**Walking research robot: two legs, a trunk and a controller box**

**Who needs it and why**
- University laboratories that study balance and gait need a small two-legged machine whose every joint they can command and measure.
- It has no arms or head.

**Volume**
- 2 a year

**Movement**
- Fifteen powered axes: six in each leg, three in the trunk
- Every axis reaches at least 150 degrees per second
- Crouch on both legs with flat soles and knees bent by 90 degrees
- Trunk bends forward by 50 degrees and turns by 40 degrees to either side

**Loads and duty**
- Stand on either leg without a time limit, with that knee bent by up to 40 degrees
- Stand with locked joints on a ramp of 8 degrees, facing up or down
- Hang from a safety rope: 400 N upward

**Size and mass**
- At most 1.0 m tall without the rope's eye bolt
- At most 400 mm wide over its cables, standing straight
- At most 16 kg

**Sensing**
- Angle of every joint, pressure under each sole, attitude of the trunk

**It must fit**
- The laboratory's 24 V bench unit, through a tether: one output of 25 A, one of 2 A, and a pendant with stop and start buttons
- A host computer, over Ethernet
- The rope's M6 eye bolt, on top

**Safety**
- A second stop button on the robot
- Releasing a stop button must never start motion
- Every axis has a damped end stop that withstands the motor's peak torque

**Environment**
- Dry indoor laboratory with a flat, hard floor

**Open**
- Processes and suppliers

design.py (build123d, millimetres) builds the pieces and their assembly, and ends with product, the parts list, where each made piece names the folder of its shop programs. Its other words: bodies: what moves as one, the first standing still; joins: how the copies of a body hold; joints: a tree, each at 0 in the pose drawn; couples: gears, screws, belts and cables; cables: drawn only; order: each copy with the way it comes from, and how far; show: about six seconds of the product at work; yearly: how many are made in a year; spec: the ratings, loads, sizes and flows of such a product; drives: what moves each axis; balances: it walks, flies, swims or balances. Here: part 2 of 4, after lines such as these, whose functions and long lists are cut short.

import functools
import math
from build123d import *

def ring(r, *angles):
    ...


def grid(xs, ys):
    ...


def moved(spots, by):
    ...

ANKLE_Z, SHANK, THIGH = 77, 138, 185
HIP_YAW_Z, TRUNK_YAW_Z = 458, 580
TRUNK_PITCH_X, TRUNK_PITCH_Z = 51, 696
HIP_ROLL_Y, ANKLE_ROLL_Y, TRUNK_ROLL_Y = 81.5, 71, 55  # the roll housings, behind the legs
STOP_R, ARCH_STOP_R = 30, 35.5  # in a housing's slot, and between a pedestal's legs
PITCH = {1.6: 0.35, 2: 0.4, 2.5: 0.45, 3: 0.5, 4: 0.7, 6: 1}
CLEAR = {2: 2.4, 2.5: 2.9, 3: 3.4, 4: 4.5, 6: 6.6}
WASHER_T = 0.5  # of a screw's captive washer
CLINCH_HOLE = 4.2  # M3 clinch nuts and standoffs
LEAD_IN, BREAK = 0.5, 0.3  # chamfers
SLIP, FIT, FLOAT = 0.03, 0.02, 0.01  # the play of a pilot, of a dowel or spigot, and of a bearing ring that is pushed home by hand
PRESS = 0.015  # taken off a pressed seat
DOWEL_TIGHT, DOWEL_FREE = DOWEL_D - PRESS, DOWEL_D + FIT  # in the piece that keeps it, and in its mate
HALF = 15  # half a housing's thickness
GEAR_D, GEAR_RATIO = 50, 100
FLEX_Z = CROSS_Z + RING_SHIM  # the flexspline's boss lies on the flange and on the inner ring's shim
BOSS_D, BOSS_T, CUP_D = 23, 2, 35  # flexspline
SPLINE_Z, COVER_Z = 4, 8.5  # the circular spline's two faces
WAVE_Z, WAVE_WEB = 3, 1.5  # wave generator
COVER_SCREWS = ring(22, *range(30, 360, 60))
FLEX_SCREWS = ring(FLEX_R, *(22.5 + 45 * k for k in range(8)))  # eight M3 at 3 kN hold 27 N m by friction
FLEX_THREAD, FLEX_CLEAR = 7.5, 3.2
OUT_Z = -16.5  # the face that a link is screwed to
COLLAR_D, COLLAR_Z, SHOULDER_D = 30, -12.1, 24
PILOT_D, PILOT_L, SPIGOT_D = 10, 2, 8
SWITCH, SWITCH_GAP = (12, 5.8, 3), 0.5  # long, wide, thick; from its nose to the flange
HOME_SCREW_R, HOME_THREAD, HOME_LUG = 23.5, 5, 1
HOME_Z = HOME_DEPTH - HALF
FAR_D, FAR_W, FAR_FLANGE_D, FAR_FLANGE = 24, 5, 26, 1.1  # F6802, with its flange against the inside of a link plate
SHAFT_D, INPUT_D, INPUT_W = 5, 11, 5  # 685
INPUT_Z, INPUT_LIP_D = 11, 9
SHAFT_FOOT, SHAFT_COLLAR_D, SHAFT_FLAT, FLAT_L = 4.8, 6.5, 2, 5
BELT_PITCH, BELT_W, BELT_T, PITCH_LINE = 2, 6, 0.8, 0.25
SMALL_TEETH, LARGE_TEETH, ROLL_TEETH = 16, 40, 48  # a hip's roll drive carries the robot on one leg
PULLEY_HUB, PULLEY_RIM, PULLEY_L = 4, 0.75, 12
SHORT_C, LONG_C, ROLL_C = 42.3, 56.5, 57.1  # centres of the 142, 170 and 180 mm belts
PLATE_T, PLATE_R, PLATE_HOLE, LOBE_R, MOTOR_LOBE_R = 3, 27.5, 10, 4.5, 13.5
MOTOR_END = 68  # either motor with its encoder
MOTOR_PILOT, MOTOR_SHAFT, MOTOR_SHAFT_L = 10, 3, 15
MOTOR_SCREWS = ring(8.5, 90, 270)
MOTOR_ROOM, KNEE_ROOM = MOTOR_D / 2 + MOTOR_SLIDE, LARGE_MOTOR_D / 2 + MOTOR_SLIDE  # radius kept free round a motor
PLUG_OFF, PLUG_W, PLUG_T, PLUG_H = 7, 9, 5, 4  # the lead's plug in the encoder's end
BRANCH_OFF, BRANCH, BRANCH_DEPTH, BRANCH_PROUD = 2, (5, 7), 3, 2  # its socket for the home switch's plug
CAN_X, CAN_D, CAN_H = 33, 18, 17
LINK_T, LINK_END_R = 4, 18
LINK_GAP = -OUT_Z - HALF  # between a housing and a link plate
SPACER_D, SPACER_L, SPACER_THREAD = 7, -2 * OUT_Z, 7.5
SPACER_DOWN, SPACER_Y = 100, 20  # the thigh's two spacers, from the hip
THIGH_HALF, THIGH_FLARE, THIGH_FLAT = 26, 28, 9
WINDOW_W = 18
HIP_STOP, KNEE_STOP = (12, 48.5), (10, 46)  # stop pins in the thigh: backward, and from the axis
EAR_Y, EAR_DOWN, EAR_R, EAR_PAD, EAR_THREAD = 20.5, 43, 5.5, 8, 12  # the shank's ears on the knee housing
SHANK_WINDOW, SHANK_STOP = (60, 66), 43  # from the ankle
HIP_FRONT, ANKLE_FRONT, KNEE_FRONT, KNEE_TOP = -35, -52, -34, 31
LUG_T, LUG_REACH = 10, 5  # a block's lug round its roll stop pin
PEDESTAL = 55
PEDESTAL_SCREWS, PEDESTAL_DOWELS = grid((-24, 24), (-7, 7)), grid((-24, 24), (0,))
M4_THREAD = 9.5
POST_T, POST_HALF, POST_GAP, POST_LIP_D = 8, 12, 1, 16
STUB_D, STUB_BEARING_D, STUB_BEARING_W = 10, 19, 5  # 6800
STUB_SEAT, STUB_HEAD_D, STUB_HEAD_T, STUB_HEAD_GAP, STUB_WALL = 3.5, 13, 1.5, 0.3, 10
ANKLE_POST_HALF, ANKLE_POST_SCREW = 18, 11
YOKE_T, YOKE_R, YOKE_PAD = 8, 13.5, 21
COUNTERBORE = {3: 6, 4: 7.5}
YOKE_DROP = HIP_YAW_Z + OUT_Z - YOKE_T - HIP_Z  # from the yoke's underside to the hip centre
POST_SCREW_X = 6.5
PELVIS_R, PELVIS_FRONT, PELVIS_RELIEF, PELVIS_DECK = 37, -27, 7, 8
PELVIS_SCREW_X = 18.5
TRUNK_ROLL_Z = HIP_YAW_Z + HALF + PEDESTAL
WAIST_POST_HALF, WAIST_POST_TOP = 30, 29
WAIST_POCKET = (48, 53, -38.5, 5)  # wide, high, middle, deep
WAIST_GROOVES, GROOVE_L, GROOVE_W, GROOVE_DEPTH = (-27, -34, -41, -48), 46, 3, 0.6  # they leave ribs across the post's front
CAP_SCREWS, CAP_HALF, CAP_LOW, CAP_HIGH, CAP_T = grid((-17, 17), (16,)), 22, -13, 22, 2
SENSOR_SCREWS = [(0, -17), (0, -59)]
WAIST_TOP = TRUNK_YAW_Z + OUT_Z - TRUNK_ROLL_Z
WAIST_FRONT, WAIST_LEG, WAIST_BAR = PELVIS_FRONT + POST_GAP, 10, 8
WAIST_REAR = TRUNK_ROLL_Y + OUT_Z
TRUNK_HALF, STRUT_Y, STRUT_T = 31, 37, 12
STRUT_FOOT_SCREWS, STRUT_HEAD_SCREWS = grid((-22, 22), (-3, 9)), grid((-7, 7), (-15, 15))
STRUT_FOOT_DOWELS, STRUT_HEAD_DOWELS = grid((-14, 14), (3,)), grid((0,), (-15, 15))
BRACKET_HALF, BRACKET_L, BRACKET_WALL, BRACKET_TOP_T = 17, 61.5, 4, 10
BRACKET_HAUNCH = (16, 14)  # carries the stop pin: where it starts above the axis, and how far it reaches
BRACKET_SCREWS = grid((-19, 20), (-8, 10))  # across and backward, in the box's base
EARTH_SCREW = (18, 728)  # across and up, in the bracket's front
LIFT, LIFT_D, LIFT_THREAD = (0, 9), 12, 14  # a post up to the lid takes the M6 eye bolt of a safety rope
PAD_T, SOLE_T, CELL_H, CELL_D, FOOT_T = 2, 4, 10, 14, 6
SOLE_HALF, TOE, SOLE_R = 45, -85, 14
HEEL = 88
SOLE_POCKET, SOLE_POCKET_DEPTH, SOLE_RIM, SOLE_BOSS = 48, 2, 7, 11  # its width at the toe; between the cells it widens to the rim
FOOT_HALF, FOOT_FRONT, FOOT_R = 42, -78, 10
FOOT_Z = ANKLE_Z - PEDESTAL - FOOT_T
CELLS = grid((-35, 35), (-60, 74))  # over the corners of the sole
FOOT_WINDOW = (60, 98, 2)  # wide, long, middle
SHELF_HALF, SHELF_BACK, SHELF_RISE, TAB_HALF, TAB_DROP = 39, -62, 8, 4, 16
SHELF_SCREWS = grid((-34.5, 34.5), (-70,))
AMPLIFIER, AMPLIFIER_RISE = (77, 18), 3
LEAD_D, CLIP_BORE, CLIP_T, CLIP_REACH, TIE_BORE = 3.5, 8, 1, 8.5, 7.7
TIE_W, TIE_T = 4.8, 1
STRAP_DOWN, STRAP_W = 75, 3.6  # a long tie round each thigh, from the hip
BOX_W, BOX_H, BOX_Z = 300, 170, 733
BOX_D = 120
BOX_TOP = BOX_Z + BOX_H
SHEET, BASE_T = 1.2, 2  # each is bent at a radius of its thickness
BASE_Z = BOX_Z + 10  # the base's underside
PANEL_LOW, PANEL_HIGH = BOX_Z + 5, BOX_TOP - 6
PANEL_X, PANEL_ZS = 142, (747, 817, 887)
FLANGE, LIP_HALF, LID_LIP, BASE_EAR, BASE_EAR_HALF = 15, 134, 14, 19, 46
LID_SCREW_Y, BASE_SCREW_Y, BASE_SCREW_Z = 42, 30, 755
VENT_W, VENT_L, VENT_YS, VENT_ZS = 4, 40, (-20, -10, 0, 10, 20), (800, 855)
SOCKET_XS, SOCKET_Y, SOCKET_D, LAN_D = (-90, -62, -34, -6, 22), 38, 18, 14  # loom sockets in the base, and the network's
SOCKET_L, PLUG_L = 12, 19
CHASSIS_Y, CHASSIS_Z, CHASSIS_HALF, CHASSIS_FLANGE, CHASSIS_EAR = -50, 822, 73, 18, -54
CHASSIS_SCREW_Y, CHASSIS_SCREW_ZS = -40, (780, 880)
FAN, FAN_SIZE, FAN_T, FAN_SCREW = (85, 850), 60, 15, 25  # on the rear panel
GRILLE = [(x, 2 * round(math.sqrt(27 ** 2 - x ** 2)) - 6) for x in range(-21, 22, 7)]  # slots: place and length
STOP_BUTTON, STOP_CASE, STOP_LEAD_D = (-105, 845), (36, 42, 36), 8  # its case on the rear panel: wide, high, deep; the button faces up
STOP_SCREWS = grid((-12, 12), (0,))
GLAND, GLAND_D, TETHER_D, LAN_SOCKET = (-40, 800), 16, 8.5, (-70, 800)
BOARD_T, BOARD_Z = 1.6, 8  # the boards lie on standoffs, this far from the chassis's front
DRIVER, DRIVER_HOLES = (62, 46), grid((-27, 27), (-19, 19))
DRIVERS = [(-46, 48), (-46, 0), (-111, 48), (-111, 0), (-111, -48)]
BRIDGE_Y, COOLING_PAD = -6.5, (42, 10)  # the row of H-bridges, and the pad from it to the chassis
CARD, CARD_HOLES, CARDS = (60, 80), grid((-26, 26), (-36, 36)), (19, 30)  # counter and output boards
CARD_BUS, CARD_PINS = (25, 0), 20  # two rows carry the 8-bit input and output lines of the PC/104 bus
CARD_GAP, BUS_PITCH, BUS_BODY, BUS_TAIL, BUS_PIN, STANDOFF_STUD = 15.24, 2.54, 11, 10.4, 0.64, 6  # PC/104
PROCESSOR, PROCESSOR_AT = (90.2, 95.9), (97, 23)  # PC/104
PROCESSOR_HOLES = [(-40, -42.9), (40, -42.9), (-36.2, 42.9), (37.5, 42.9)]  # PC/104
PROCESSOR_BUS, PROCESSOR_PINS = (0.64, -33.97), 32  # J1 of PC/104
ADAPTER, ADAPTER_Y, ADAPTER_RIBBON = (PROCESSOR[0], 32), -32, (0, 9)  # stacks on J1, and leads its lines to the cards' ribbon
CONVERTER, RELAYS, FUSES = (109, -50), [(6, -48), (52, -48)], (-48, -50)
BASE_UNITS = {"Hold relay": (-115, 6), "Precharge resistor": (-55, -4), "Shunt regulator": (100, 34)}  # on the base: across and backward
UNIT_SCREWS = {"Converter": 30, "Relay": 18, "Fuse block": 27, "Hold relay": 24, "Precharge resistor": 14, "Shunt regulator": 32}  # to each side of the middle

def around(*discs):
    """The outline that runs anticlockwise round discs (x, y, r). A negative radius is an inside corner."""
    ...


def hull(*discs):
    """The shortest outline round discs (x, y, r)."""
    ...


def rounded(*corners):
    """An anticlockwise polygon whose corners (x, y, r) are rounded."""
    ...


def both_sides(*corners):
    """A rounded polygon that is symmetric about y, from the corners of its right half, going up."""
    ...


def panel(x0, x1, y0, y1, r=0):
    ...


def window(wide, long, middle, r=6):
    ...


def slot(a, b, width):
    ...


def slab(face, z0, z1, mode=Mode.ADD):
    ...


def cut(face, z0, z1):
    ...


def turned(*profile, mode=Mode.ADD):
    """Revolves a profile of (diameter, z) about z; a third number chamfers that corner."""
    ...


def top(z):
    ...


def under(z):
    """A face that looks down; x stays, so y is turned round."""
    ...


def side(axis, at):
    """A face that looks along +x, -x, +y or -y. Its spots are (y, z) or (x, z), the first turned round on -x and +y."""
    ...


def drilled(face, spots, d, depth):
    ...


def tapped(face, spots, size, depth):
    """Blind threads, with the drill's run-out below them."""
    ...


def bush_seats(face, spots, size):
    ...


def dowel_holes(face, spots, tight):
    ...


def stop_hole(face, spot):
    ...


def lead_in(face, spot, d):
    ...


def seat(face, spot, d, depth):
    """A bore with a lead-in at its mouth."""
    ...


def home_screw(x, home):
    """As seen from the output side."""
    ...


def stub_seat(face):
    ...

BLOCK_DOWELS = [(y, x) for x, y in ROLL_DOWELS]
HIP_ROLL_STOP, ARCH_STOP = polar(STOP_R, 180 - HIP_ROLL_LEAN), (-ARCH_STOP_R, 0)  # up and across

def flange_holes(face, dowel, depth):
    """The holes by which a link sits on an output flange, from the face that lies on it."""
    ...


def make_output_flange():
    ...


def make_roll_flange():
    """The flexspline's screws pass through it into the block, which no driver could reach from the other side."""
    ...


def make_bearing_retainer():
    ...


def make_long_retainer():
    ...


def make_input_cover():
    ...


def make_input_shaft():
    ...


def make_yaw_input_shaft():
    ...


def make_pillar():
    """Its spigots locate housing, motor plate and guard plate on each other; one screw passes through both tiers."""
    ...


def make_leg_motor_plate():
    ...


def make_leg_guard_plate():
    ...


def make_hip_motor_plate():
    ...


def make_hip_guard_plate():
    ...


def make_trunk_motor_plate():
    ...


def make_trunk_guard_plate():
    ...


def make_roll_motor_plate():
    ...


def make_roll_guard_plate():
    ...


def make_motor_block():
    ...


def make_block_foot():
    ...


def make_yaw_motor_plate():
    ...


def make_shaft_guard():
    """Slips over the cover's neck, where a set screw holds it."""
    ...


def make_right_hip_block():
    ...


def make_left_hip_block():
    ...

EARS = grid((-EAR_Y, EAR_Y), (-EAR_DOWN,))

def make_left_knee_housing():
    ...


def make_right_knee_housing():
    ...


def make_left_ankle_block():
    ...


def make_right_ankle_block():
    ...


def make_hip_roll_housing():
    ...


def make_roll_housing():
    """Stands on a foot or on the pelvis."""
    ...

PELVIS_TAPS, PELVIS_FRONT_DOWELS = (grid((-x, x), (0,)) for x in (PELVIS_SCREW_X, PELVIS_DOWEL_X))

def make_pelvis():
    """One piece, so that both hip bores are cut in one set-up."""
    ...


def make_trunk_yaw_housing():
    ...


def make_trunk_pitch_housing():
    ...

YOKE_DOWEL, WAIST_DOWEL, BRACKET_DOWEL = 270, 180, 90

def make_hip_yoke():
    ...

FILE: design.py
def post(outline):
    """A plate with the seat of the roll axis's front bearing; z points forward."""
    slab(outline, 0, POST_T)
    drilled(top(POST_T), [(0, 0)], POST_LIP_D, POST_T)
    seat(top(POST_T), (0, 0), STUB_BEARING_D - PRESS, STUB_BEARING_W)


HIP_POST_SCREWS = grid((-POST_SCREW_X, POST_SCREW_X), (YOKE_DROP + YOKE_T / 2,))
HIP_POST_DOWEL = (0, -YOKE_DROP - YOKE_T / 2)  # as seen from behind


def hip_post_outline():
    return both_sides((POST_HALF, -POST_HALF, POST_HALF), (POST_HALF, YOKE_DROP + YOKE_T, 1))


def make_hip_post():
    with BuildPart() as hip_post:
        post(hip_post_outline())
        drilled(top(POST_T), HIP_POST_SCREWS, CLEAR[4], POST_T)
        dowel_holes(under(0), [HIP_POST_DOWEL], tight=False)
    return hip_post.part


ANKLE_POST_TAPS, ANKLE_POST_DOWEL = grid((-ANKLE_POST_SCREW, ANKLE_POST_SCREW), (POST_T / 2,)), (0, POST_T / 2)


def ankle_post_outline():
    return around((-ANKLE_POST_HALF + 1, 1 - PEDESTAL, 1), (ANKLE_POST_HALF - 1, 1 - PEDESTAL, 1), (0, 0, POST_HALF + 0.5))


def make_ankle_post():
    with BuildPart() as ankle_post:
        post(ankle_post_outline())
        tapped(side("-y", -PEDESTAL), ANKLE_POST_TAPS, 4, M4_THREAD)
        dowel_holes(side("-y", -PEDESTAL), [ANKLE_POST_DOWEL], tight=True)
    return ankle_post.part


WAIST_POST_SCREWS = grid((-PELVIS_SCREW_X, PELVIS_SCREW_X), (HIP_YAW_Z - TRUNK_ROLL_Z,))
WAIST_POST_DOWELS = moved(PELVIS_FRONT_DOWELS, (0, TRUNK_ROLL_Z - HIP_YAW_Z))  # as seen from behind
GROOVE_ENDS = [grid(((GROOVE_W - GROOVE_L) / 2, (GROOVE_L - GROOVE_W) / 2), (y,)) for y in WAIST_GROOVES]


def waist_post_outline():
    return both_sides((WAIST_POST_HALF, HIP_YAW_Z - HALF + PELVIS_RELIEF - TRUNK_ROLL_Z, 1), (WAIST_POST_HALF, WAIST_POST_TOP, 12))


def make_waist_post():
    with BuildPart() as waist_post:
        post(waist_post_outline())
        cut(window(*WAIST_POCKET[:3]), 0, WAIST_POCKET[3])
        drilled(top(POST_T), WAIST_POST_SCREWS, CLEAR[4], POST_T)
        drilled(top(POST_T), CAP_SCREWS, 3, POST_T)
        drilled(top(POST_T), SENSOR_SCREWS, CLEAR[3], POST_T)
        dowel_holes(under(0), WAIST_POST_DOWELS, tight=False)
        for a, b in GROOVE_ENDS:
            cut(slot(a, b, GROOVE_W), POST_T - GROOVE_DEPTH, POST_T)
    return waist_post.part


def cap_outline():
    return around((CAP_HALF - 4, CAP_HIGH - 4, 4), (4 - CAP_HALF, CAP_HIGH - 4, 4), (0, 0, -CAP_LOW))


def make_bearing_cap():
    with BuildPart() as cap:
        slab(cap_outline(), 0, CAP_T)
        drilled(top(CAP_T), [(0, 0)], POST_LIP_D, CAP_T)
        drilled(top(CAP_T), CAP_SCREWS, CLEAR[3], CAP_T)
    return cap.part


STUB_NECK = POST_GAP + POST_T + STUB_HEAD_GAP
STUB_PROFILE = [(STUB_D - FLOAT, -STUB_SEAT, BREAK), (STUB_D - FLOAT, STUB_NECK), (STUB_HEAD_D, STUB_NECK), (STUB_HEAD_D, STUB_NECK + STUB_HEAD_T, BREAK)]


def make_roll_stub():
    """Its whole end bears on the floor of the block's seat; its head stays clear of the bearing, which floats on it."""
    with BuildPart() as stub:
        turned((CLEAR[4], -STUB_SEAT), *STUB_PROFILE, (CLEAR[4], STUB_NECK + STUB_HEAD_T))
    return stub.part


WAIST_YAW_STOP = (-STOP_R, 0)  # as seen from above


def waist_outline():
    front, rear, bar, lug = WAIST_FRONT + WAIST_LEG, WAIST_REAR - WAIST_LEG, WAIST_TOP - WAIST_BAR, -ARCH_STOP_R - LUG_REACH
    return rounded((WAIST_FRONT, -8, 2), (front, -8, 2), (front, bar, 4.5), (rear, bar, 8), (rear, lug, 2), (WAIST_REAR, lug, 2),
                   (WAIST_REAR, WAIST_TOP, 2), (WAIST_FRONT, WAIST_TOP, 4))


def make_waist_block():
    """Joins the trunk's roll output to its yaw output."""
    with BuildPart() as block:
        slab(waist_outline(), -HALF, HALF)
        flange_holes(side("+y", WAIST_TOP), WAIST_DOWEL, WAIST_BAR + 2)
        stub_seat(side("-x", WAIST_FRONT))
        drilled(side("+x", WAIST_REAR), FLEX_SCREWS, 3, WAIST_LEG)
        drilled(side("+x", WAIST_REAR), BLOCK_DOWELS, DOWEL_FREE, WAIST_LEG)
        stop_hole(side("+x", WAIST_REAR), ARCH_STOP)
        stop_hole(side("+y", WAIST_TOP), WAIST_YAW_STOP)
    return block.part


STRUT_RISE = TRUNK_PITCH_Z - TRUNK_YAW_Z
STRUT_SCREWS = STRUT_FOOT_SCREWS + moved(STRUT_HEAD_SCREWS, (TRUNK_PITCH_X, STRUT_RISE))
STRUT_DOWELS = STRUT_FOOT_DOWELS + moved(STRUT_HEAD_DOWELS, (TRUNK_PITCH_X, STRUT_RISE))


def strut_outline():
    inner, outer, head = TRUNK_PITCH_X - 12, TRUNK_PITCH_X + 12, STRUT_RISE + 20
    return rounded((-28, -HALF, 3), (47, -HALF, 3), (outer, STRUT_RISE - 24, 40), (outer, head, 3), (inner, head, 3), (inner - 2, HALF, 8), (-28, HALF, 3))


def make_waist_strut():
    """x and y as the robot's x and z, z forward."""
    with BuildPart() as strut:
        slab(strut_outline(), -STRUT_T, 0)
        drilled(top(0), STRUT_SCREWS, CLEAR[4], STRUT_T)
        dowel_holes(top(0), STRUT_DOWELS, tight=False)
        drilled(under(-STRUT_T), [(x, -y) for x, y in STRUT_SCREWS], COUNTERBORE[4], STRUT_T - POST_T)
    return strut.part


BRACKET_TOP = BASE_Z - TRUNK_PITCH_Z
*BRACKET_TAPS, LIFT_TAP = [(-y, x - TRUNK_PITCH_X) for x, y in (*BRACKET_SCREWS, LIFT)]
EARTH_TAP = (TRUNK_PITCH_Z - EARTH_SCREW[1], EARTH_SCREW[0] - TRUNK_PITCH_X)


def bracket_hollow():
    """In the piece's y and z."""
    low, high, far, wall = -BRACKET_HALF - 10, BRACKET_TOP - BRACKET_TOP_T, OUT_Z - BRACKET_L - 10, OUT_Z - BRACKET_WALL
    return rounded((low, far, 6.5), (high, far, 6.5), (high, wall - BRACKET_HAUNCH[1], 6.5), (BRACKET_HAUNCH[0], wall, 6.5), (low, wall, 6.5))


def make_body_bracket():
    with BuildPart() as bracket:
        slab(panel(-BRACKET_HALF, BRACKET_HALF, -BRACKET_HALF, BRACKET_TOP), OUT_Z - BRACKET_L, OUT_Z)
        extrude(side("+x", BRACKET_HALF) * bracket_hollow(), amount=-(2 * BRACKET_HALF - BRACKET_WALL), dir=(1, 0, 0), mode=Mode.SUBTRACT)
        flange_holes(top(OUT_Z), BRACKET_DOWEL, BRACKET_WALL)
        stop_hole(top(OUT_Z), (0, STOP_R))
        tapped(side("+y", BRACKET_TOP), BRACKET_TAPS, 4, BRACKET_TOP_T + 1)
        drilled(side("+y", BRACKET_TOP), [LIFT_TAP], 6, BRACKET_TOP_T)
        tapped(side("-x", -BRACKET_HALF), [EARTH_TAP], 3, SPACER_THREAD)
    return bracket.part


LIFT_L = BOX_TOP - SHEET - BASE_Z - BASE_T


def make_lifting_post():
    """Leads a rope's pull from the lid's hole straight into the body bracket."""
    with BuildPart() as lifting_post:
        turned((0, 0), (LIFT_D, 0, BREAK), (LIFT_D, LIFT_L, BREAK), (0, LIFT_L))
        tapped(top(LIFT_L), [(0, 0)], 6, LIFT_THREAD)
        tapped(under(0), [(0, 0)], 6, LIFT_THREAD)
    return lifting_post.part


def thigh_outline():
    """From the hip at the origin, the knee along -y."""
    return both_sides((LINK_END_R, -THIGH - LINK_END_R, LINK_END_R), (LINK_END_R, -SPACER_DOWN - THIGH_FLARE, 20), (THIGH_HALF, -SPACER_DOWN - THIGH_FLAT, 12),
                      (THIGH_HALF, -SPACER_DOWN + THIGH_FLAT, 12), (LINK_END_R, -SPACER_DOWN + THIGH_FLARE, 20), (LINK_END_R, LINK_END_R, LINK_END_R))


THIGH_TIES = grid((-SPACER_Y, SPACER_Y), (-SPACER_DOWN,)) + [(HIP_STOP[0], -HIP_STOP[1]), (KNEE_STOP[0], KNEE_STOP[1] - THIGH)]
THIGH_SLOTS = [((-5, -32), (-5, -58), 14), ((0, -82), (0, -116), 20), ((-5, -142), (-5, -154), 14)]


def thigh_plate(flange_y, bearing_y):
    """Flat, so that it serves either leg; x is backward."""
    face = top(LINK_T / 2)
    with BuildPart() as plate:
        slab(thigh_outline(), -LINK_T / 2, LINK_T / 2)
        flange_holes(Plane((0, flange_y, LINK_T / 2)), 90 if flange_y else 270, LINK_T)
        seat(face, (0, bearing_y), FAR_D - PRESS, LINK_T)
        lead_in(under(-LINK_T / 2), (0, -flange_y), PILOT_D)
        lead_in(under(-LINK_T / 2), (0, -bearing_y), FAR_D - PRESS)
        drilled(face, THIGH_TIES, CLEAR[3], LINK_T)
        for a, b, width in THIGH_SLOTS:
            cut(slot(a, b, width), -LINK_T / 2, LINK_T / 2)
    return plate.part


def make_outer_thigh_plate():
    return thigh_plate(0, -THIGH)


def make_inner_thigh_plate():
    return thigh_plate(-THIGH, 0)


def make_thigh_spacer():
    with BuildPart() as spacer:
        turned((0, -SPACER_L / 2), (SPACER_D, -SPACER_L / 2, BREAK), (SPACER_D, SPACER_L / 2, BREAK), (0, SPACER_L / 2))
        tapped(top(SPACER_L / 2), [(0, 0)], 3, SPACER_THREAD)
        tapped(under(-SPACER_L / 2), [(0, 0)], 3, SPACER_THREAD)
    return spacer.part


SHANK_EARS = [(x, SHANK + y) for x, y in EARS]
SHANK_PAD = SHANK - EAR_DOWN - EAR_PAD


def shank_outline():
    """From the ankle at the origin; the knee's motor passes between its ears."""
    waist = SHANK_WINDOW[0]
    return around((0, 0, LINK_END_R), (LINK_END_R + 30, waist, -30), (*SHANK_EARS[1], EAR_R), (0, SHANK - SHORT_C, -KNEE_ROOM),
                  (*SHANK_EARS[0], EAR_R), (-LINK_END_R - 30, waist, -30))


def shank_plate(outer):
    """Its outer face is z = LINK_T; the ears stand proud on the inner face, to reach the knee housing."""
    face = top(LINK_T)
    with BuildPart() as plate:
        slab(shank_outline(), -LINK_GAP, LINK_T)
        cut(panel(-40, 40, -40, SHANK_PAD), -LINK_GAP, 0)
        drilled(face, SHANK_EARS, CLEAR[4], LINK_T + LINK_GAP)
        cut(slot((0, SHANK_WINDOW[0]), (0, SHANK_WINDOW[1]), WINDOW_W), 0, LINK_T)
        bush_seats(under(-LINK_GAP), [(x, -y) for x, y in SHANK_EARS], 4)
        drilled(face, [(0, SHANK_STOP)], CLEAR[3], LINK_T)
        if outer:
            seat(under(0), (0, 0), FAR_D - PRESS, LINK_T)
        else:
            flange_holes(under(0), 270, LINK_T)
    return plate.part


def make_outer_shank_plate():
    return shank_plate(outer=True)


def make_inner_shank_plate():
    return shank_plate(outer=False)


# ================================================================ Feet

FOOT_TAB_SCREW = (0, FOOT_T / 2)
ANKLE_POST_Y = ANKLE_FRONT - POST_GAP - POST_T / 2
FOOT_BOLTS = moved(PEDESTAL_SCREWS, (0, ANKLE_ROLL_Y)) + grid((-ANKLE_POST_SCREW, ANKLE_POST_SCREW), (ANKLE_POST_Y,))
FOOT_DOWELS = moved(PEDESTAL_DOWELS, (0, ANKLE_ROLL_Y)) + [(0, ANKLE_POST_Y)]


def foot_outline():
    return panel(-FOOT_HALF, FOOT_HALF, FOOT_FRONT, ANKLE_ROLL_Y + HALF, FOOT_R)


def make_foot_plate():
    with BuildPart() as plate:
        slab(foot_outline(), 0, FOOT_T)
        cut(window(*FOOT_WINDOW), 0, FOOT_T)
        drilled(top(FOOT_T), FOOT_BOLTS, CLEAR[4], FOOT_T)
        drilled(top(FOOT_T), FOOT_DOWELS, DOWEL_FREE, FOOT_T)
        drilled(top(FOOT_T), CELLS, CLEAR[3], FOOT_T)
        drilled(top(FOOT_T), SHELF_SCREWS, 3, FOOT_T)
        tapped(side("-y", FOOT_FRONT), [FOOT_TAB_SCREW], 3, SPACER_THREAD)
    return plate.part


def sole_outline(inset=0):
    return panel(inset - SOLE_HALF, SOLE_HALF - inset, TOE + inset, HEEL - inset, SOLE_R - inset)


def sole_pocket():
    neck, wide, front, rear = SOLE_POCKET / 2, SOLE_HALF - SOLE_RIM, CELLS[0][1] + SOLE_BOSS, CELLS[1][1] - SOLE_BOSS
    return both_sides((neck, TOE + SOLE_RIM, 6), (neck, front, 6), (wide, front, 6), (wide, rear, 6), (neck, rear, 6), (neck, HEEL - SOLE_RIM, 6))


def make_sole():
    with BuildPart() as sole:
        slab(sole_outline(), 0, SOLE_T)
        cut(sole_pocket(), SOLE_T - SOLE_POCKET_DEPTH, SOLE_T)
        drilled(top(SOLE_T), CELLS, 3, SOLE_T)
    return sole.part


def make_sole_pad():
    with BuildPart() as pad:
        slab(sole_outline(1), 0, PAD_T)
    return pad.part


def make_shelf_spacer():
    with BuildPart() as spacer:
        turned((CLEAR[3], 0), (SPACER_D, 0, BREAK), (SPACER_D, SHELF_RISE, BREAK), (CLEAR[3], SHELF_RISE))
    return spacer.part


# ================================================================ Sheet metal
# A sheet is a flat middle (x0, x1, y0, y1) from z = 0 to its thickness, and flanges (edge, from, to, height):
# a height is measured from the outside of the bend, and is negative where the flange turns down.

def flange_face(t, middle, edge, height):
    """The outside of a flange: its spots are (along the edge, z)."""
    x0, x1, y0, y1 = middle
    return side(edge, {"-x": x0 - 2 * t, "+x": x1 + 2 * t, "-y": y0 - 2 * t, "+y": y1 + 2 * t}[edge])


def sheet(t, middle, flanges, corner=0):
    slab(panel(*middle, corner), 0, t)
    for edge, start, end, height in flanges:
        face, up = flange_face(t, middle, edge, height), math.copysign(1, height)
        along = Vector(0, 1, 0) if "x" in edge else Vector(1, 0, 0)
        at = lambda out, z: face.origin + along * start + face.z_dir * (out - 2 * t) + Vector(0, 0, z if up > 0 else t - z)
        mid = math.sqrt(0.5)
        section = Wire([Edge.make_three_point_arc(at(0, 0), at(2 * t * mid, 2 * t * (1 - mid)), at(2 * t, 2 * t)),
                        Edge.make_line(at(2 * t, 2 * t), at(2 * t, abs(height))), Edge.make_line(at(2 * t, abs(height)), at(t, abs(height))),
                        Edge.make_line(at(t, abs(height)), at(t, 2 * t)), Edge.make_three_point_arc(at(t, 2 * t), at(t * mid, t * (2 - mid)), at(0, t)),
                        Edge.make_line(at(0, t), at(0, 0))])
        extrude(Face(section), amount=end - start, dir=along)


def pierced(t, middle, holes):
    """holes: (edge, spots, diameter); edge None is the flat middle."""
    for edge, spots, d in holes:
        turn = -1 if edge in ("-x", "+y") else 1
        drilled(flange_face(t, middle, edge, 0) if edge else top(t), [(turn * u, v) for u, v in spots], d, t)


def sheet_piece(t, middle, flanges, holes, slots=(), corner=0):
    with BuildPart() as piece:
        sheet(t, middle, flanges, corner)
        pierced(t, middle, holes)
        for a, b, width in slots:
            cut(slot(a, b, width), 0, t)
    return piece.part


FRAME_Y = BOX_D / 2 - SHEET  # the faces that the front and rear panels lie on
INNER_X = BOX_W / 2 - SHEET
PANEL_SCREWS = grid((-PANEL_X, PANEL_X), PANEL_ZS)
LID_SCREWS = grid((-PANEL_X, PANEL_X), (-LID_SCREW_Y, LID_SCREW_Y))
FAN_SCREWS = [(FAN[0] + x, FAN[1] + z) for x, z in grid((-FAN_SCREW, FAN_SCREW), (-FAN_SCREW, FAN_SCREW))]
SOCKETS = grid(SOCKET_XS, (SOCKET_Y,))
UNITS = [("Converter", CONVERTER), *(("Relay", at) for at in RELAYS), ("Fuse block", FUSES)]
UNIT_NUTS, BASE_UNIT_NUTS = ([(x + s * UNIT_SCREWS[name], y) for name, (x, y) in units for s in (-1, 1)] for units in (UNITS, BASE_UNITS.items()))

FRONT_PANEL = dict(t=SHEET, middle=(-BOX_W / 2, BOX_W / 2, PANEL_LOW, PANEL_HIGH), flanges=[], holes=[(None, PANEL_SCREWS, CLEAR[3])], corner=1)

REAR_PANEL = dict(FRONT_PANEL, slots=[((FAN[0] + x, FAN[1] - long / 2 + 2), (FAN[0] + x, FAN[1] + long / 2 - 2), VENT_W) for x, long in GRILLE],
                  holes=[(None, PANEL_SCREWS + FAN_SCREWS + moved(STOP_SCREWS, STOP_BUTTON), CLEAR[3]), (None, [STOP_BUTTON], STOP_LEAD_D + 0.3),
                         (None, [GLAND], GLAND_D + 0.3), (None, [LAN_SOCKET], LAN_D + 0.3)])
LID = dict(t=SHEET, middle=(-BOX_W / 2, BOX_W / 2, 2 * SHEET - FRAME_Y, FRAME_Y - 2 * SHEET),
           flanges=[(edge, -LIP_HALF, LIP_HALF, -LID_LIP) for edge in ("-y", "+y")], holes=[(None, LID_SCREWS, CLEAR[3]), (None, [LIFT], CLEAR[6])], corner=1)
BASE = dict(t=BASE_T, middle=(2 * BASE_T - INNER_X, INNER_X - 2 * BASE_T, 2 * BASE_T - FRAME_Y, FRAME_Y - 2 * BASE_T),
            flanges=[(edge, -LIP_HALF, LIP_HALF, BOX_Z - BASE_Z - BASE_T) for edge in ("-y", "+y")] + [(edge, -BASE_EAR_HALF, BASE_EAR_HALF, BASE_EAR) for edge in ("-x", "+x")],
            holes=[(None, BRACKET_SCREWS, CLEAR[4]), (None, [LIFT], CLEAR[6]), (None, SOCKETS, SOCKET_D + 0.3), (None, BASE_UNIT_NUTS, CLINCH_HOLE)]
            + [(edge, grid((-BASE_SCREW_Y, BASE_SCREW_Y), (BASE_SCREW_Z - BASE_Z,)), CLINCH_HOLE) for edge in ("-x", "+x")], corner=1)
SIDE_NUT = BOX_W / 2 - PANEL_X


def side_sheet(hand):
    """x is backward times hand, y is up, and the flanges point into the box."""
    flat = FRAME_Y - 2 * SHEET
    return dict(t=SHEET, middle=(-flat, flat, BOX_Z, BOX_TOP - 3 * SHEET),
                flanges=[(edge, BOX_Z, BOX_TOP - 3 * SHEET, FLANGE) for edge in ("-x", "+x")] + [("+y", -flat + 3, flat - 3, FLANGE)],
                holes=[(edge, grid(PANEL_ZS, (SIDE_NUT,)), CLINCH_HOLE) for edge in ("-x", "+x")] + [("+y", grid((-LID_SCREW_Y, LID_SCREW_Y), (SIDE_NUT,)), CLINCH_HOLE),
                       (None, grid((-BASE_SCREW_Y, BASE_SCREW_Y), (BASE_SCREW_Z,)) + grid((hand * CHASSIS_SCREW_Y,), CHASSIS_SCREW_ZS), CLEAR[3])],
                slots=[((y, z - (VENT_L - VENT_W) / 2), (y, z + (VENT_L - VENT_W) / 2), VENT_W) for y, z in grid(VENT_YS, VENT_ZS)])


BOARD_STANDOFFS = [spot for at in DRIVERS for spot in moved(DRIVER_HOLES, at)] + moved(CARD_HOLES, CARDS) + moved(PROCESSOR_HOLES, PROCESSOR_AT)
CHASSIS = dict(t=SHEET, middle=(2 * SHEET - INNER_X, INNER_X - 2 * SHEET, -CHASSIS_HALF, CHASSIS_HALF),
               flanges=[(edge, CHASSIS_EAR, CHASSIS_HALF, CHASSIS_FLANGE) for edge in ("-x", "+x")],
               holes=[(None, BOARD_STANDOFFS + UNIT_NUTS, CLINCH_HOLE)]
               + [(edge, [(z - CHASSIS_Z, CHASSIS_SCREW_Y - CHASSIS_Y) for z in CHASSIS_SCREW_ZS], CLINCH_HOLE) for edge in ("-x", "+x")])
SHELF_Z = FOOT_Z + FOOT_T + SHELF_RISE
SHELF = dict(t=SHEET, middle=(-SHELF_HALF, SHELF_HALF, FOOT_FRONT + SHEET, SHELF_BACK - 2), flanges=[("-y", -TAB_HALF, TAB_HALF, -TAB_DROP - SHEET)],
             holes=[(None, SHELF_SCREWS, CLEAR[3]), ("-y", [(0, FOOT_Z + FOOT_T / 2 - SHELF_Z)], CLEAR[3])], corner=4)


def make_front_panel():
    return sheet_piece(**FRONT_PANEL)


def make_rear_panel():
    return sheet_piece(**REAR_PANEL)


def make_lid():
    return sheet_piece(**LID)


def make_base():
    return sheet_piece(**BASE)


def make_right_side():
    return sheet_piece(**side_sheet(1))


def make_left_side():
    return sheet_piece(**side_sheet(-1))


def make_chassis():
    return sheet_piece(**CHASSIS)


def make_amplifier_shelf():
    return sheet_piece(**SHELF)


# ================================================================ Circuit boards

BOARD_HOLE, BOARD_CORNER = 3.2, 2
AMPLIFIER_HOLES = [(x, 0) for x, _ in SHELF_SCREWS]
AMPLIFIER_CELLS, AMPLIFIER_PLUG = grid((-26, -15, 15, 26), (-4.5,)), (0, -4.5)


ADAPTER_HOLES, (ADAPTER_BUS,) = moved(PROCESSOR_HOLES[:2], (0, -ADAPTER_Y)), moved([PROCESSOR_BUS], (0, -ADAPTER_Y))
PIN_HOLE = 1


def bus_pins(count, along_x=False):
    """Two rows about their middle."""
    rows, columns = (-BUS_PITCH / 2, BUS_PITCH / 2), [BUS_PITCH * (k - (count - 1) / 2) for k in range(count)]
    return grid(columns, rows) if along_x else grid(rows, columns)


def board(size, holes, pins=()):
    with BuildPart() as bare:
        slab(window(*size, 0, BOARD_CORNER), 0, BOARD_T)
        drilled(top(BOARD_T), holes, BOARD_HOLE, BOARD_T)
        if pins:
            drilled(top(BOARD_T), pins, PIN_HOLE, BOARD_T)
    return bare.part


def make_driver_board():
    return board(DRIVER, DRIVER_HOLES)


def make_counter_board():
    return board(CARD, CARD_HOLES, moved(bus_pins(CARD_PINS), CARD_BUS))


def make_adapter_board():
    return board(ADAPTER, ADAPTER_HOLES, moved(bus_pins(PROCESSOR_PINS, along_x=True), ADAPTER_BUS))


def make_output_board():
    return board(CARD, CARD_HOLES)


def make_foot_board():
    return board(AMPLIFIER, AMPLIFIER_HOLES)


# ================================================================ Bought parts

CAP_HEADS = {2: (3.8, 1.5), 2.5: (4.5, 2), 3: (5.5, 2.5), 4: (7, 3)}  # ISO 4762: head, key
BUTTON_HEADS = {3: (5.7, 1.65, 2), 4: (7.6, 2.2, 2.5)}  # ISO 7380: head, height, key


def hexagon(across):
    return Face(Wire.make_polygon(ring(across / math.sqrt(3), *range(0, 360, 60))))


def cap_screw(size, length):
    head, key = CAP_HEADS[size]
    with BuildPart() as screw:
        turned((0, -length), (size, -length, 0.12 * size), (size, 0), (head, 0), (head, size, 0.1 * size), (0, size))
        cut(hexagon(key), 0.45 * size, size)
    return screw.part


def button_screw(size, length):
    head, high, key = BUTTON_HEADS[size]
    with BuildPart() as screw:
        turned((0, -length), (size, -length, 0.12 * size), (size, 0), (head, 0), (head, 0.15 * high), (0.9 * head, 0.4 * high), (0.45 * head, high), (0, high))
        cut(hexagon(key), 0.35 * high, high)
    return screw.part


WASHERS = {2.5: 6, 3: 7}


def washer_screw(size, length):
    """A cap screw with a captive washer, whose underside is z = 0."""
    (head, key), tip, crown = CAP_HEADS[size], WASHER_T - length, WASHER_T + size
    with BuildPart() as screw:
        turned((0, tip), (size, tip, 0.12 * size), (size, 0), (WASHERS[size], 0), (WASHERS[size], WASHER_T), (head, WASHER_T), (head, crown, 0.1 * size), (0, crown))
        cut(hexagon(key), crown - 0.55 * size, crown)
    return screw.part


def set_screw(length, size=2.5, key=1.3):
    with BuildPart() as screw:
        turned((0, -length), (size, -length, 0.12 * size), (size, 0), (0, 0))
        cut(hexagon(key), -0.6 * size, 0)
    return screw.part


def tube(bore, d, z0, z1, edge=0, mouth=0):
    with BuildPart() as sleeve:
        outer, inner = ((size,) if size else () for size in (edge, mouth))
        turned((bore, z0, *inner), (d, z0, *outer), (d, z1, *outer), (bore, z1, *inner))
    return sleeve.part


def make_clinch_nut():
    with BuildPart() as nut:
        turned((3, -0.9), (CLINCH_HOLE, -0.9), (CLINCH_HOLE, 0), (6.3, 0), (6.3, 1.5), (3, 1.5))
    return nut.part


def thin_nut(bore, across, high):
    with BuildPart() as nut:
        slab(hexagon(across), 0, high)
        drilled(top(high), [(0, 0)], bore, high)
    return nut.part


def flanged_ring(bore, d, wide, flange_d, flange):
    """A bearing's outer ring; its flange lies below z = 0."""
    with BuildPart() as outer:
        turned((bore, -flange), (flange_d, -flange), (flange_d, 0), (d, 0), (d, wide - flange, 0.2), (bore, wide - flange))
    return outer.part


def make_circular_spline():
    with BuildPart() as spline:
        turned((CUP_D + 0.6, SPLINE_Z), (GEAR_D, SPLINE_Z, 0.3), (GEAR_D, COVER_Z, 0.3), (CUP_D + 0.6, COVER_Z))
        drilled(top(COVER_Z), COVER_SCREWS, CLEAR[3], COVER_Z - SPLINE_Z)
    return spline.part


def make_flexspline(stretch=0):
    boss, teeth, rim = FLEX_Z + BOSS_T, SPLINE_Z + stretch, COVER_Z + stretch
    with BuildPart() as cup:
        turned((SPIGOT_D, FLEX_Z, 0.2), (BOSS_D, FLEX_Z), (BOSS_D, boss - 0.5), (CUP_D, boss - 0.5, 0.3), (CUP_D, teeth), (CUP_D + 0.4, teeth),
               (CUP_D + 0.4, rim), (CUP_D - 0.8, rim), (CUP_D - 0.8, boss), (SPIGOT_D, boss))
        drilled(top(boss), FLEX_SCREWS, FLEX_CLEAR, BOSS_T)
    return cup.part


def d_shape(d, flat):
    return Face(Wire.make_circle(d / 2)) - panel(-d, -flat, -d, d)


def make_wave_generator():
    """The cam with its thin ball bearing, on a hub with a D bore."""
    with BuildPart() as wave:
        turned((CLEAR[2.5], WAVE_Z), (12, WAVE_Z), (12, SPLINE_Z), (25, SPLINE_Z), (25, WAVE_Z + 0.5), (CUP_D - 1, WAVE_Z + 0.5, 0.4), (CUP_D - 1, COVER_Z, 0.4),
               (25, COVER_Z), (25, COVER_Z - 1.5), (9, COVER_Z - 1.5), (SHAFT_COLLAR_D, COVER_Z), (SHAFT_COLLAR_D, INPUT_Z), (CLEAR[2.5], INPUT_Z))
        cut(d_shape(SHAFT_D, SHAFT_FLAT), WAVE_Z + WAVE_WEB, INPUT_Z)
        drilled(top(INPUT_Z), [(0, 0)], SHAFT_D, 1)
    return wave.part


def tip_r(teeth):
    return teeth * BELT_PITCH / math.tau - PITCH_LINE


def pulley(teeth, bore, hub, open_end=False):
    """Hub at z = 0, with a set screw toward -x. A belt slips on over an open end, which has no flange."""
    tips, rim = 2 * tip_r(teeth), 2 * tip_r(teeth) + 3
    end = [(tips - 1.5, PULLEY_L)] if open_end else [(rim, PULLEY_L - PULLEY_RIM), (rim, PULLEY_L)]
    low, high = PULLEY_HUB + PULLEY_RIM, PULLEY_L - PULLEY_RIM
    with BuildPart() as wheel:
        turned((bore, 0, 0.2), (hub, 0, 0.3), (hub, PULLEY_HUB), (rim, PULLEY_HUB), (rim, low), (tips, low), (tips, high), *end, (bore, PULLEY_L))
        with Locations((0, 0, low)), PolarLocations(tips / 2, teeth):
            Box(1.5 - 0.1 * open_end, 1.1, (PULLEY_L if open_end else high) - low, align=(Align.CENTER, Align.CENTER, Align.MIN), mode=Mode.SUBTRACT)
        drilled(side("-x", -hub / 2), [(0, PULLEY_HUB / 2)], 2.5, hub / 2)
    return wheel.part


def belt(centres, teeth):
    loop = lambda more: around((0, 0, tip_r(teeth) + more), (centres, 0, tip_r(SMALL_TEETH) + more))
    with BuildPart() as band:
        slab(loop(BELT_T), -BELT_W / 2, BELT_W / 2)
        cut(loop(0.02), -BELT_W / 2, BELT_W / 2)
    return band.part


def make_motor(d, long):
    """Its face is z = 0, its shaft points to +z."""
    with BuildPart() as motor:
        turned((MOTOR_SHAFT + 0.1, 1.5), (MOTOR_PILOT, 1.5, 0.3), (MOTOR_PILOT, 0), (d, 0, 0.5), (d, -long, 0.3), (MOTOR_SHAFT + 0.1, -long),
               (MOTOR_SHAFT + 0.1, 6 - long), (d - 4, 6 - long), (d - 4, -6), (MOTOR_SHAFT + 0.1, -6))
        drilled(top(0), MOTOR_SCREWS, 2, 4.5)
    return motor.part


def make_motor_rotor(d, long):
    with BuildPart() as rotor:
        turned((0, MOTOR_SHAFT_L), (MOTOR_SHAFT, MOTOR_SHAFT_L, 0.3), (MOTOR_SHAFT, -6.1), (6, -6.1), (6, -8), (d - 5, -8), (d - 5, 10 - long),
               (6, 10 - long), (6, 6.1 - long), (MOTOR_SHAFT, 6.1 - long), (MOTOR_SHAFT, -long - 6), (0, -long - 6))
        cut(panel(1.25, MOTOR_SHAFT, -MOTOR_SHAFT, MOTOR_SHAFT), 3, MOTOR_SHAFT_L)
    return rotor.part


def plug_section(less=0, off=PLUG_OFF, size=(PLUG_T, PLUG_W)):
    """Keyed by one cut corner."""
    x0, x1, y = off - size[0] / 2 + less, off + size[0] / 2 - less, size[1] / 2 - less
    return rounded((x0, -y, 0), (x1, -y, 0), (x1, y - 1.2, 0), (x1 - 1.2, y, 0), (x0, y, 0))


def make_encoder(d, long):
    with BuildPart() as encoder:
        turned((5, -long), (d, -long, 0.3), (d, -MOTOR_END, 1), (0, -MOTOR_END), (0, -long - 8), (5, -long - 8))
        cut(plug_section(0.7), -MOTOR_END, 5 - MOTOR_END)
    return encoder.part


def make_lead_plug():
    with BuildPart() as plug:
        slab(plug_section(), -MOTOR_END - PLUG_H, -MOTOR_END)
        slab(plug_section(0.68), -MOTOR_END, 5 - MOTOR_END)
        slab(plug_section(0, BRANCH_OFF, BRANCH), -MOTOR_END - PLUG_H, -MOTOR_END)
        cut(plug_section(0.7, BRANCH_OFF, BRANCH), -MOTOR_END - PLUG_H, BRANCH_DEPTH - MOTOR_END - PLUG_H)
    return plug.part


def make_home_plug():
    with BuildPart() as plug:
        slab(plug_section(0.68, BRANCH_OFF, BRANCH), -MOTOR_END - PLUG_H - BRANCH_PROUD, BRANCH_DEPTH - MOTOR_END - PLUG_H)
    return plug.part


SWITCH_NOSE = COLLAR_D / 2 + SWITCH_GAP
SWITCH_TAIL, SWITCH_FACE = SWITCH_NOSE + SWITCH[0], HOME_Z - SWITCH[2]


def make_home_switch():
    """It lies along +x of its drive, senses at its nose, and has its screw's head sunk in."""
    with BuildPart() as switch:
        slab(panel(SWITCH_NOSE, SWITCH_TAIL, -SWITCH[1] / 2, SWITCH[1] / 2, 0.5), SWITCH_FACE, HOME_Z)
        drilled(under(SWITCH_FACE), home_screw(0, 0), 2.2, SWITCH[2])
        drilled(under(SWITCH_FACE), home_screw(0, 0), 4, SWITCH[2] - HOME_LUG)
    return switch.part


def make_card_standoff():
    """Male and female M3; its stud points to -z."""
    with BuildPart() as standoff:
        slab(hexagon(5), 0, CARD_GAP)
        turned((0, -STANDOFF_STUD), (3, -STANDOFF_STUD, 0.4), (3, 0), (0, 0))
        drilled(top(CARD_GAP), [(0, 0)], 3, 10)
    return standoff.part


def make_choke():
    with BuildPart() as can:
        turned((0, -PLATE_T), (3, -PLATE_T, 0.4), (3, 0), (CAN_D, 0, 0.5), (CAN_D, CAN_H, 1), (0, CAN_H))
    return can.part


def make_load_cell():
    with BuildPart() as cell:
        turned((0, 0.5 - SOLE_T), (3, 0.5 - SOLE_T, 0.4), (3, 0), (CELL_D, 0, 0.3), (CELL_D, CELL_H - 2, 0.3), (7, CELL_H - 2), (7, CELL_H), (0, CELL_H))
        drilled(top(CELL_H), [(0, 0)], 3, 6)
    return cell.part


def make_attitude_sensor():
    """On the back of the waist post; z points forward."""
    (_, high), (_, low) = SENSOR_SCREWS
    with BuildPart() as sensor:
        slab(panel(-5, 5, low - 4, high + 4, 3), 0.5, WAIST_POCKET[3])
        slab(panel(-14, 14, low + 6, high - 4, 2), -7, WAIST_POCKET[3])
        drilled(top(WAIST_POCKET[3]), SENSOR_SCREWS, 3, WAIST_POCKET[3] - 0.5)
    return sensor.part


def make_ankle_plug():
    """A red connector with a screw lug; it lies on z = 0, along y."""
    with BuildPart() as plug:
        slab(panel(-16, -4.5, -10, 10, 1.5), 0, 11)
        slab(panel(-6, 4, -4, 4, 2), 0, 2)
        slab(panel(-14.5, -6, -1, 1), 11, 12)
        drilled(top(2), [(0, 0)], CLEAR[3], 2)
    return plug.part


def cable_clip(bore, reach):
    """A P-clip: its loop lies toward -x, along y."""
    with BuildPart() as clip:
        slab(panel(-reach, 4, -3.5, 3.5), 0, CLIP_T)
        with Locations(Pos(-reach, 0, bore / 2 + CLIP_T) * Rot(90, 0, 0)):
            Cylinder(bore / 2 + CLIP_T - 0.1, 7)
            Cylinder(bore / 2, 7, mode=Mode.SUBTRACT)
        drilled(top(CLIP_T), [(0, 0)], CLEAR[3], CLIP_T)
    return clip.part


def cable_tie(wide, *discs):
    """Drawn tight round discs (x, y, r), with its head toward +x."""
    reach = max(x + r for x, _, r in discs)
    with BuildPart() as tie:
        slab(hull(*((x, y, r + TIE_T) for x, y, r in discs)), -wide / 2, wide / 2)
        cut(hull(*discs), -wide / 2, wide / 2)
        slab(panel(reach + 0.3, reach + 3, -2, 2, 0.5), -wide / 2 - 0.6, wide / 2 + 0.6)
    return tie.part


def round_tie(bore):
    with BuildPart() as tie:
        turned((bore, -TIE_W / 2), (bore + 2 * TIE_T, -TIE_W / 2), (bore + 2 * TIE_T, TIE_W / 2), (bore, TIE_W / 2))
        slab(panel(bore / 2 + 0.3, bore / 2 + 3, -2, 2, 0.5), -3, 3)
    return tie.part


STRAP_FRONT = LINK_END_R + (THIGH_HALF - LINK_END_R) * (STRAP_DOWN + STRAP_W / 2 - SPACER_DOWN + THIGH_FLARE) / (THIGH_FLARE - THIGH_FLAT)
STRAP_REAR = math.sqrt((THIGH_SLOTS[1][2] / 2) ** 2 - (THIGH_SLOTS[1][0][1] + STRAP_DOWN - STRAP_W / 2) ** 2)
STRAP_LEAD = LINK_T - OUT_Z + LEAD_D / 2, -(STRAP_FRONT + STRAP_REAR) / 2  # the lead that the strap holds on the outer plate


def make_thigh_strap():
    """It runs round the front edges of both plates, and back through their windows, where the hip's roll housing cannot reach it."""
    half = (STRAP_FRONT - STRAP_REAR) / 2
    return cable_tie(STRAP_W, *((x, y, 0.02) for x, y in grid((OUT_Z - LINK_T, LINK_T - OUT_Z), (-half, half))), (-STRAP_LEAD[0], 0, LEAD_D / 2))


def panel_socket(d):
    """Its flange lies on the panel's outer face at z = 0; a nut goes on its fine thread behind."""
    with BuildPart() as socket:
        turned((0, -SOCKET_L), (d, -SOCKET_L, 0.5), (d, 0), (d + 4, 0), (d + 4, 2), (d - 2, 2), (d - 2, 9, 0.3), (d - 4, 9), (d - 4, 3), (0, 3))
        slab(panel(d / 2 - 2.5, d / 2 - 1.9, -0.7, 0.7), 3, 9)  # its key
    return socket.part


def cable_plug(d):
    """Its ring screws on to the socket."""
    with BuildPart() as plug:
        turned((0, 3.5), (d - 5.2, 3.5), (d - 5.2, 9), (d - 2, 9), (d - 2, 3), (d + 3, 3, 0.5), (d + 3, 12, 0.5), (d, 12), (d - 1, PLUG_L, 0.5), (0, PLUG_L))
    return plug.part


def make_gland():
    with BuildPart() as gland:
        turned((TETHER_D, -8), (GLAND_D, -8), (GLAND_D, 0), (15.2, 0), (15.2, 5.5), (21.3, 5.5), (21.3, 19), (15.2, 25), (TETHER_D, 25))
        slab(hexagon(19), 0, 3.5)
        drilled(top(3.5), [(0, 0)], TETHER_D, 3.5)
    return gland.part


def make_stop_case():
    """It lies on the panel at z = 0, with y up; its lead leaves by a bush through the panel."""
    wide, high, deep = STOP_CASE
    with BuildPart() as case:
        slab(window(wide, high, 0, 3), 0, deep)
        turned((4, -4), (STOP_LEAD_D, -4, 0.5), (STOP_LEAD_D, 0), (4, 0))
        drilled(under(0), STOP_SCREWS, 3, 8)
        drilled(side("+y", high / 2), [(0, deep / 2)], 16, 10)
    return case.part


def make_stop_button():
    with BuildPart() as button:
        turned((0, -10), (16, -10), (16, 0), (22, 0), (22, 5, 0.5), (12, 5), (12, 11), (29, 11, 1), (29, 18, 3), (0, 19))
    return button.part


def make_fan():
    with BuildPart() as fan:
        slab(window(FAN_SIZE, FAN_SIZE, 0, 4), 0, FAN_T)
        drilled(top(FAN_T), [(0, 0)], FAN_SIZE - 3, FAN_T)
        drilled(top(FAN_T), grid((-FAN_SCREW, FAN_SCREW), (-FAN_SCREW, FAN_SCREW)), 3, FAN_T)
        turned((0, 0.5), (24, 0.5), (24, FAN_T - 1, 1), (0, FAN_T - 1))
        with Locations((0, 0, 1.5)), PolarLocations(20, 4, 45):
            Box(19, 2.5, 2)
        with Locations((0, 0, 8.5)), PolarLocations(19, 7):
            Box(16, 11, 1, rotation=(40, 0, 0))
    return fan.part


def pin_field(spots, z0, z1, mode):
    with Locations(*((x, y, z0) for x, y in spots)):
        Box(BUS_PIN, BUS_PIN, z1 - z0, align=(Align.CENTER, Align.CENTER, Align.MIN), mode=mode)


def socket_body(count, z, at=(0, 0), along_x=False):
    size = 2 * BUS_PITCH, count * BUS_PITCH
    slab(window(*size[::-1 if along_x else 1], 0, 0.3).moved(Pos(*at)), z, z + BUS_BODY)
    pin_field(moved(bus_pins(count, along_x), at), z + BUS_BODY - 7.5, z + BUS_BODY, Mode.SUBTRACT)


def bus_socket(count, through, along_x=False):
    """It stands on its board at z = 0. The tails of a stack-through socket are the pins for the socket below."""
    with BuildPart() as socket:
        socket_body(count, 0, along_x=along_x)
        if through:
            pin_field(bus_pins(count, along_x), -BOARD_T - BUS_TAIL, 0, Mode.ADD)
    return socket.part


def make_processor():
    with BuildPart() as card:
        slab(window(*PROCESSOR, 0, 1), 0, BOARD_T)
        drilled(top(BOARD_T), PROCESSOR_HOLES, BOARD_HOLE, BOARD_T)
        socket_body(PROCESSOR_PINS, BOARD_T, PROCESSOR_BUS, along_x=True)
        slab(panel(-14, 16, -12, 18), BOARD_T, 6)  # the processor under its sink
        for x in range(-14, 16, 4):
            slab(panel(x, x + 2, -12, 18), 6, 12)
        slab(panel(24, 40, 16, 36), BOARD_T, 15)  # RJ45
        slab(panel(-31, 21, 34, 40), BOARD_T, 10.6)  # analogue and digital inputs, watchdog contact
        slab(panel(34, 42, -14, 6), BOARD_T, 10.6)  # supply
        for y in (-16, 0, 16):
            slab(panel(-38, -20, y - 5, y + 5), BOARD_T, 3)
    return card.part


def lugged_unit(name, wide, high, tall):
    """A case between two screw lugs, with a row of terminals on its top."""
    reach = UNIT_SCREWS[name]
    with BuildPart() as unit:
        slab(window(2 * reach + 8, 10, 0, 3), 0, 2)
        slab(window(wide, high, 0, 2), 0, tall)
        slab(panel(3 - wide / 2, wide / 2 - 3, -5, 5), tall, tall + 4)
        drilled(top(2), grid((-reach, reach), (0,)), CLEAR[3], 2)
    return unit.part


UNIT_SIZES = {"Converter": (52, 38, 16), "Relay": (28, 28, 26), "Fuse block": (46, 36, 18),
              "Hold relay": (40, 16, 26), "Precharge resistor": (20, 11, 9), "Shunt regulator": (56, 30, 16)}


def make_cooling_pad():
    with BuildPart() as pad:
        slab(window(*COOLING_PAD, BRIDGE_Y, 1), SHEET, BOARD_Z)
    return pad.part


def bought(name, shape, finish=None, grams=None, threads=(), **more):
    words = dict(bought=name, finish=finish, grams=grams, threads=list(threads), **more)
    return shape, {key: value for key, value in words.items() if value}


def thread(male, d, start, end, pitch=None):
    return {"male": male, "d": d, "pitch": pitch or PITCH[d], "from": list(start), "to": list(end)}


def made(shape, material, finish):
    return shape, {"folder": shape.__name__.removeprefix("make_"), "material": material, "finish": finish}


def part(maker, *sizes):
    return functools.partial(maker, *sizes)


def unit(piece, name, finish, grams):
    return bought(name, part(lugged_unit, piece, *UNIT_SIZES[piece]), finish, grams)


ALUMINIUM, HARD_ALLOY, STAINLESS, SHEET_ALLOY = "aluminium 6061-T6", "aluminium 7075-T6", "stainless steel 303", "aluminium 5052-H32"
BLACK, BRIGHT, PAINT, DARK_STEEL = "#26242c anodised", "aluminium", "#6f6678 paint", "blackened steel"
# The flat set has these ratings at 100:1; the 50:1 set has the same outside, but is too weak for these drives.
STRAIN_WAVE = "strain wave reducer component set, flat, size 14, 100:1, 7.7 N m lasting, 5.4 N m at 2000 rpm, 19 N m peak, type CSD-14-100-2A"
LONG_STRAIN_WAVE = "strain wave reducer component set, high-torque cup, size 14, 100:1, 14 N m lasting, 10 N m at 2000 rpm, 36 N m peak"
MOTOR = "coreless DC motor 24 V 20 W, 24 x 52, 25 mN m at 1 A, 9000 rpm, with 500-line optical encoder and index"
LARGE_MOTOR = "coreless DC motor 24 V 40 W, 26 x 57, 50 mN m at 2 A, 9000 rpm, with 500-line optical encoder and index"
CROSSED = "crossed roller bearing 20 x 36 x 8 UU, with a lip seal on each side"
SEALED = "ball bearing 685-2RS 5 x 11 x 5, with rubber seals"
FLANGED = "flanged ball bearing F685ZZ 5 x 11 x 5"
FAR = "flanged ball bearing F6802ZZ 15 x 24 x 5"
STOP_SWITCH = "latching emergency stop switch 24 V 3 A in its case, with two M3 inserts"
MOTOR_THREADS = [thread(False, 2, (x, y, 0), (x, y, -4.5)) for x, y in MOTOR_SCREWS]
STANDOFF_THREADS = [thread(True, 3, (0, 0, 0), (0, 0, -STANDOFF_STUD)), thread(False, 3, (0, 0, CARD_GAP), (0, 0, CARD_GAP - 10))]
SET_THREAD = lambda hub, bore: [thread(False, 2.5, (-hub / 2, 0, PULLEY_HUB / 2), (-bore / 2, 0, PULLEY_HUB / 2))]
SOCKET_THREADS = lambda d: [thread(True, d, (0, 0, 0), (0, 0, -SOCKET_L), 1), thread(True, d - 2, (0, 0, 9), (0, 0, 2), 1)]
PLUG_THREAD = lambda d: [thread(False, d - 2, (0, 0, 3), (0, 0, 9), 1)]

PIECES = {
    "Pelvis": made(make_pelvis, ALUMINIUM, BLACK),
    "Trunk yaw housing": made(make_trunk_yaw_housing, ALUMINIUM, BLACK),
    "Trunk pitch housing": made(make_trunk_pitch_housing, ALUMINIUM, BLACK),
    "Roll housing": made(make_roll_housing, ALUMINIUM, BLACK),
    "Hip roll housing": made(make_hip_roll_housing, ALUMINIUM, BLACK),
    "Right hip block": made(make_right_hip_block, ALUMINIUM, BLACK),
    "Left hip block": made(make_left_hip_block, ALUMINIUM, BLACK),
    "Right knee housing": made(make_right_knee_housing, ALUMINIUM, BLACK),
    "Left knee housing": made(make_left_knee_housing, ALUMINIUM, BLACK),
    "Right ankle block": made(make_right_ankle_block, ALUMINIUM, BLACK),
    "Left ankle block": made(make_left_ankle_block, ALUMINIUM, BLACK),
    "Output flange": made(make_output_flange, HARD_ALLOY, BRIGHT),
    "Roll flange": made(make_roll_flange, HARD_ALLOY, BRIGHT),
    "Bearing retainer": made(make_bearing_retainer, ALUMINIUM, BRIGHT),
    "Long retainer": made(make_long_retainer, ALUMINIUM, BRIGHT),
    "Input cover": made(make_input_cover, ALUMINIUM, BRIGHT),
    "Input shaft": made(make_input_shaft, STAINLESS, "stainless steel"),
    "Yaw input shaft": made(make_yaw_input_shaft, STAINLESS, "stainless steel"),
    "Pillar": made(make_pillar, ALUMINIUM, BRIGHT),
    "Leg motor plate": made(make_leg_motor_plate, ALUMINIUM, BLACK),
    "Leg guard plate": made(make_leg_guard_plate, ALUMINIUM, BRIGHT),
    "Hip motor plate": made(make_hip_motor_plate, ALUMINIUM, BLACK),
    "Hip guard plate": made(make_hip_guard_plate, ALUMINIUM, BLACK),
    "Trunk motor plate": made(make_trunk_motor_plate, ALUMINIUM, BLACK),
    "Trunk guard plate": made(make_trunk_guard_plate, ALUMINIUM, BLACK),
    "Roll motor plate": made(make_roll_motor_plate, ALUMINIUM, BLACK),
    "Roll guard plate": made(make_roll_guard_plate, ALUMINIUM, BLACK),
    "Yaw motor plate": made(make_yaw_motor_plate, ALUMINIUM, BLACK),
    "Motor block": made(make_motor_block, ALUMINIUM, BLACK),
    "Block foot": made(make_block_foot, ALUMINIUM, BLACK),
    "Shaft guard": made(make_shaft_guard, ALUMINIUM, BLACK),
    "Hip yoke": made(make_hip_yoke, ALUMINIUM, BLACK),
    "Hip post": made(make_hip_post, ALUMINIUM, BLACK),
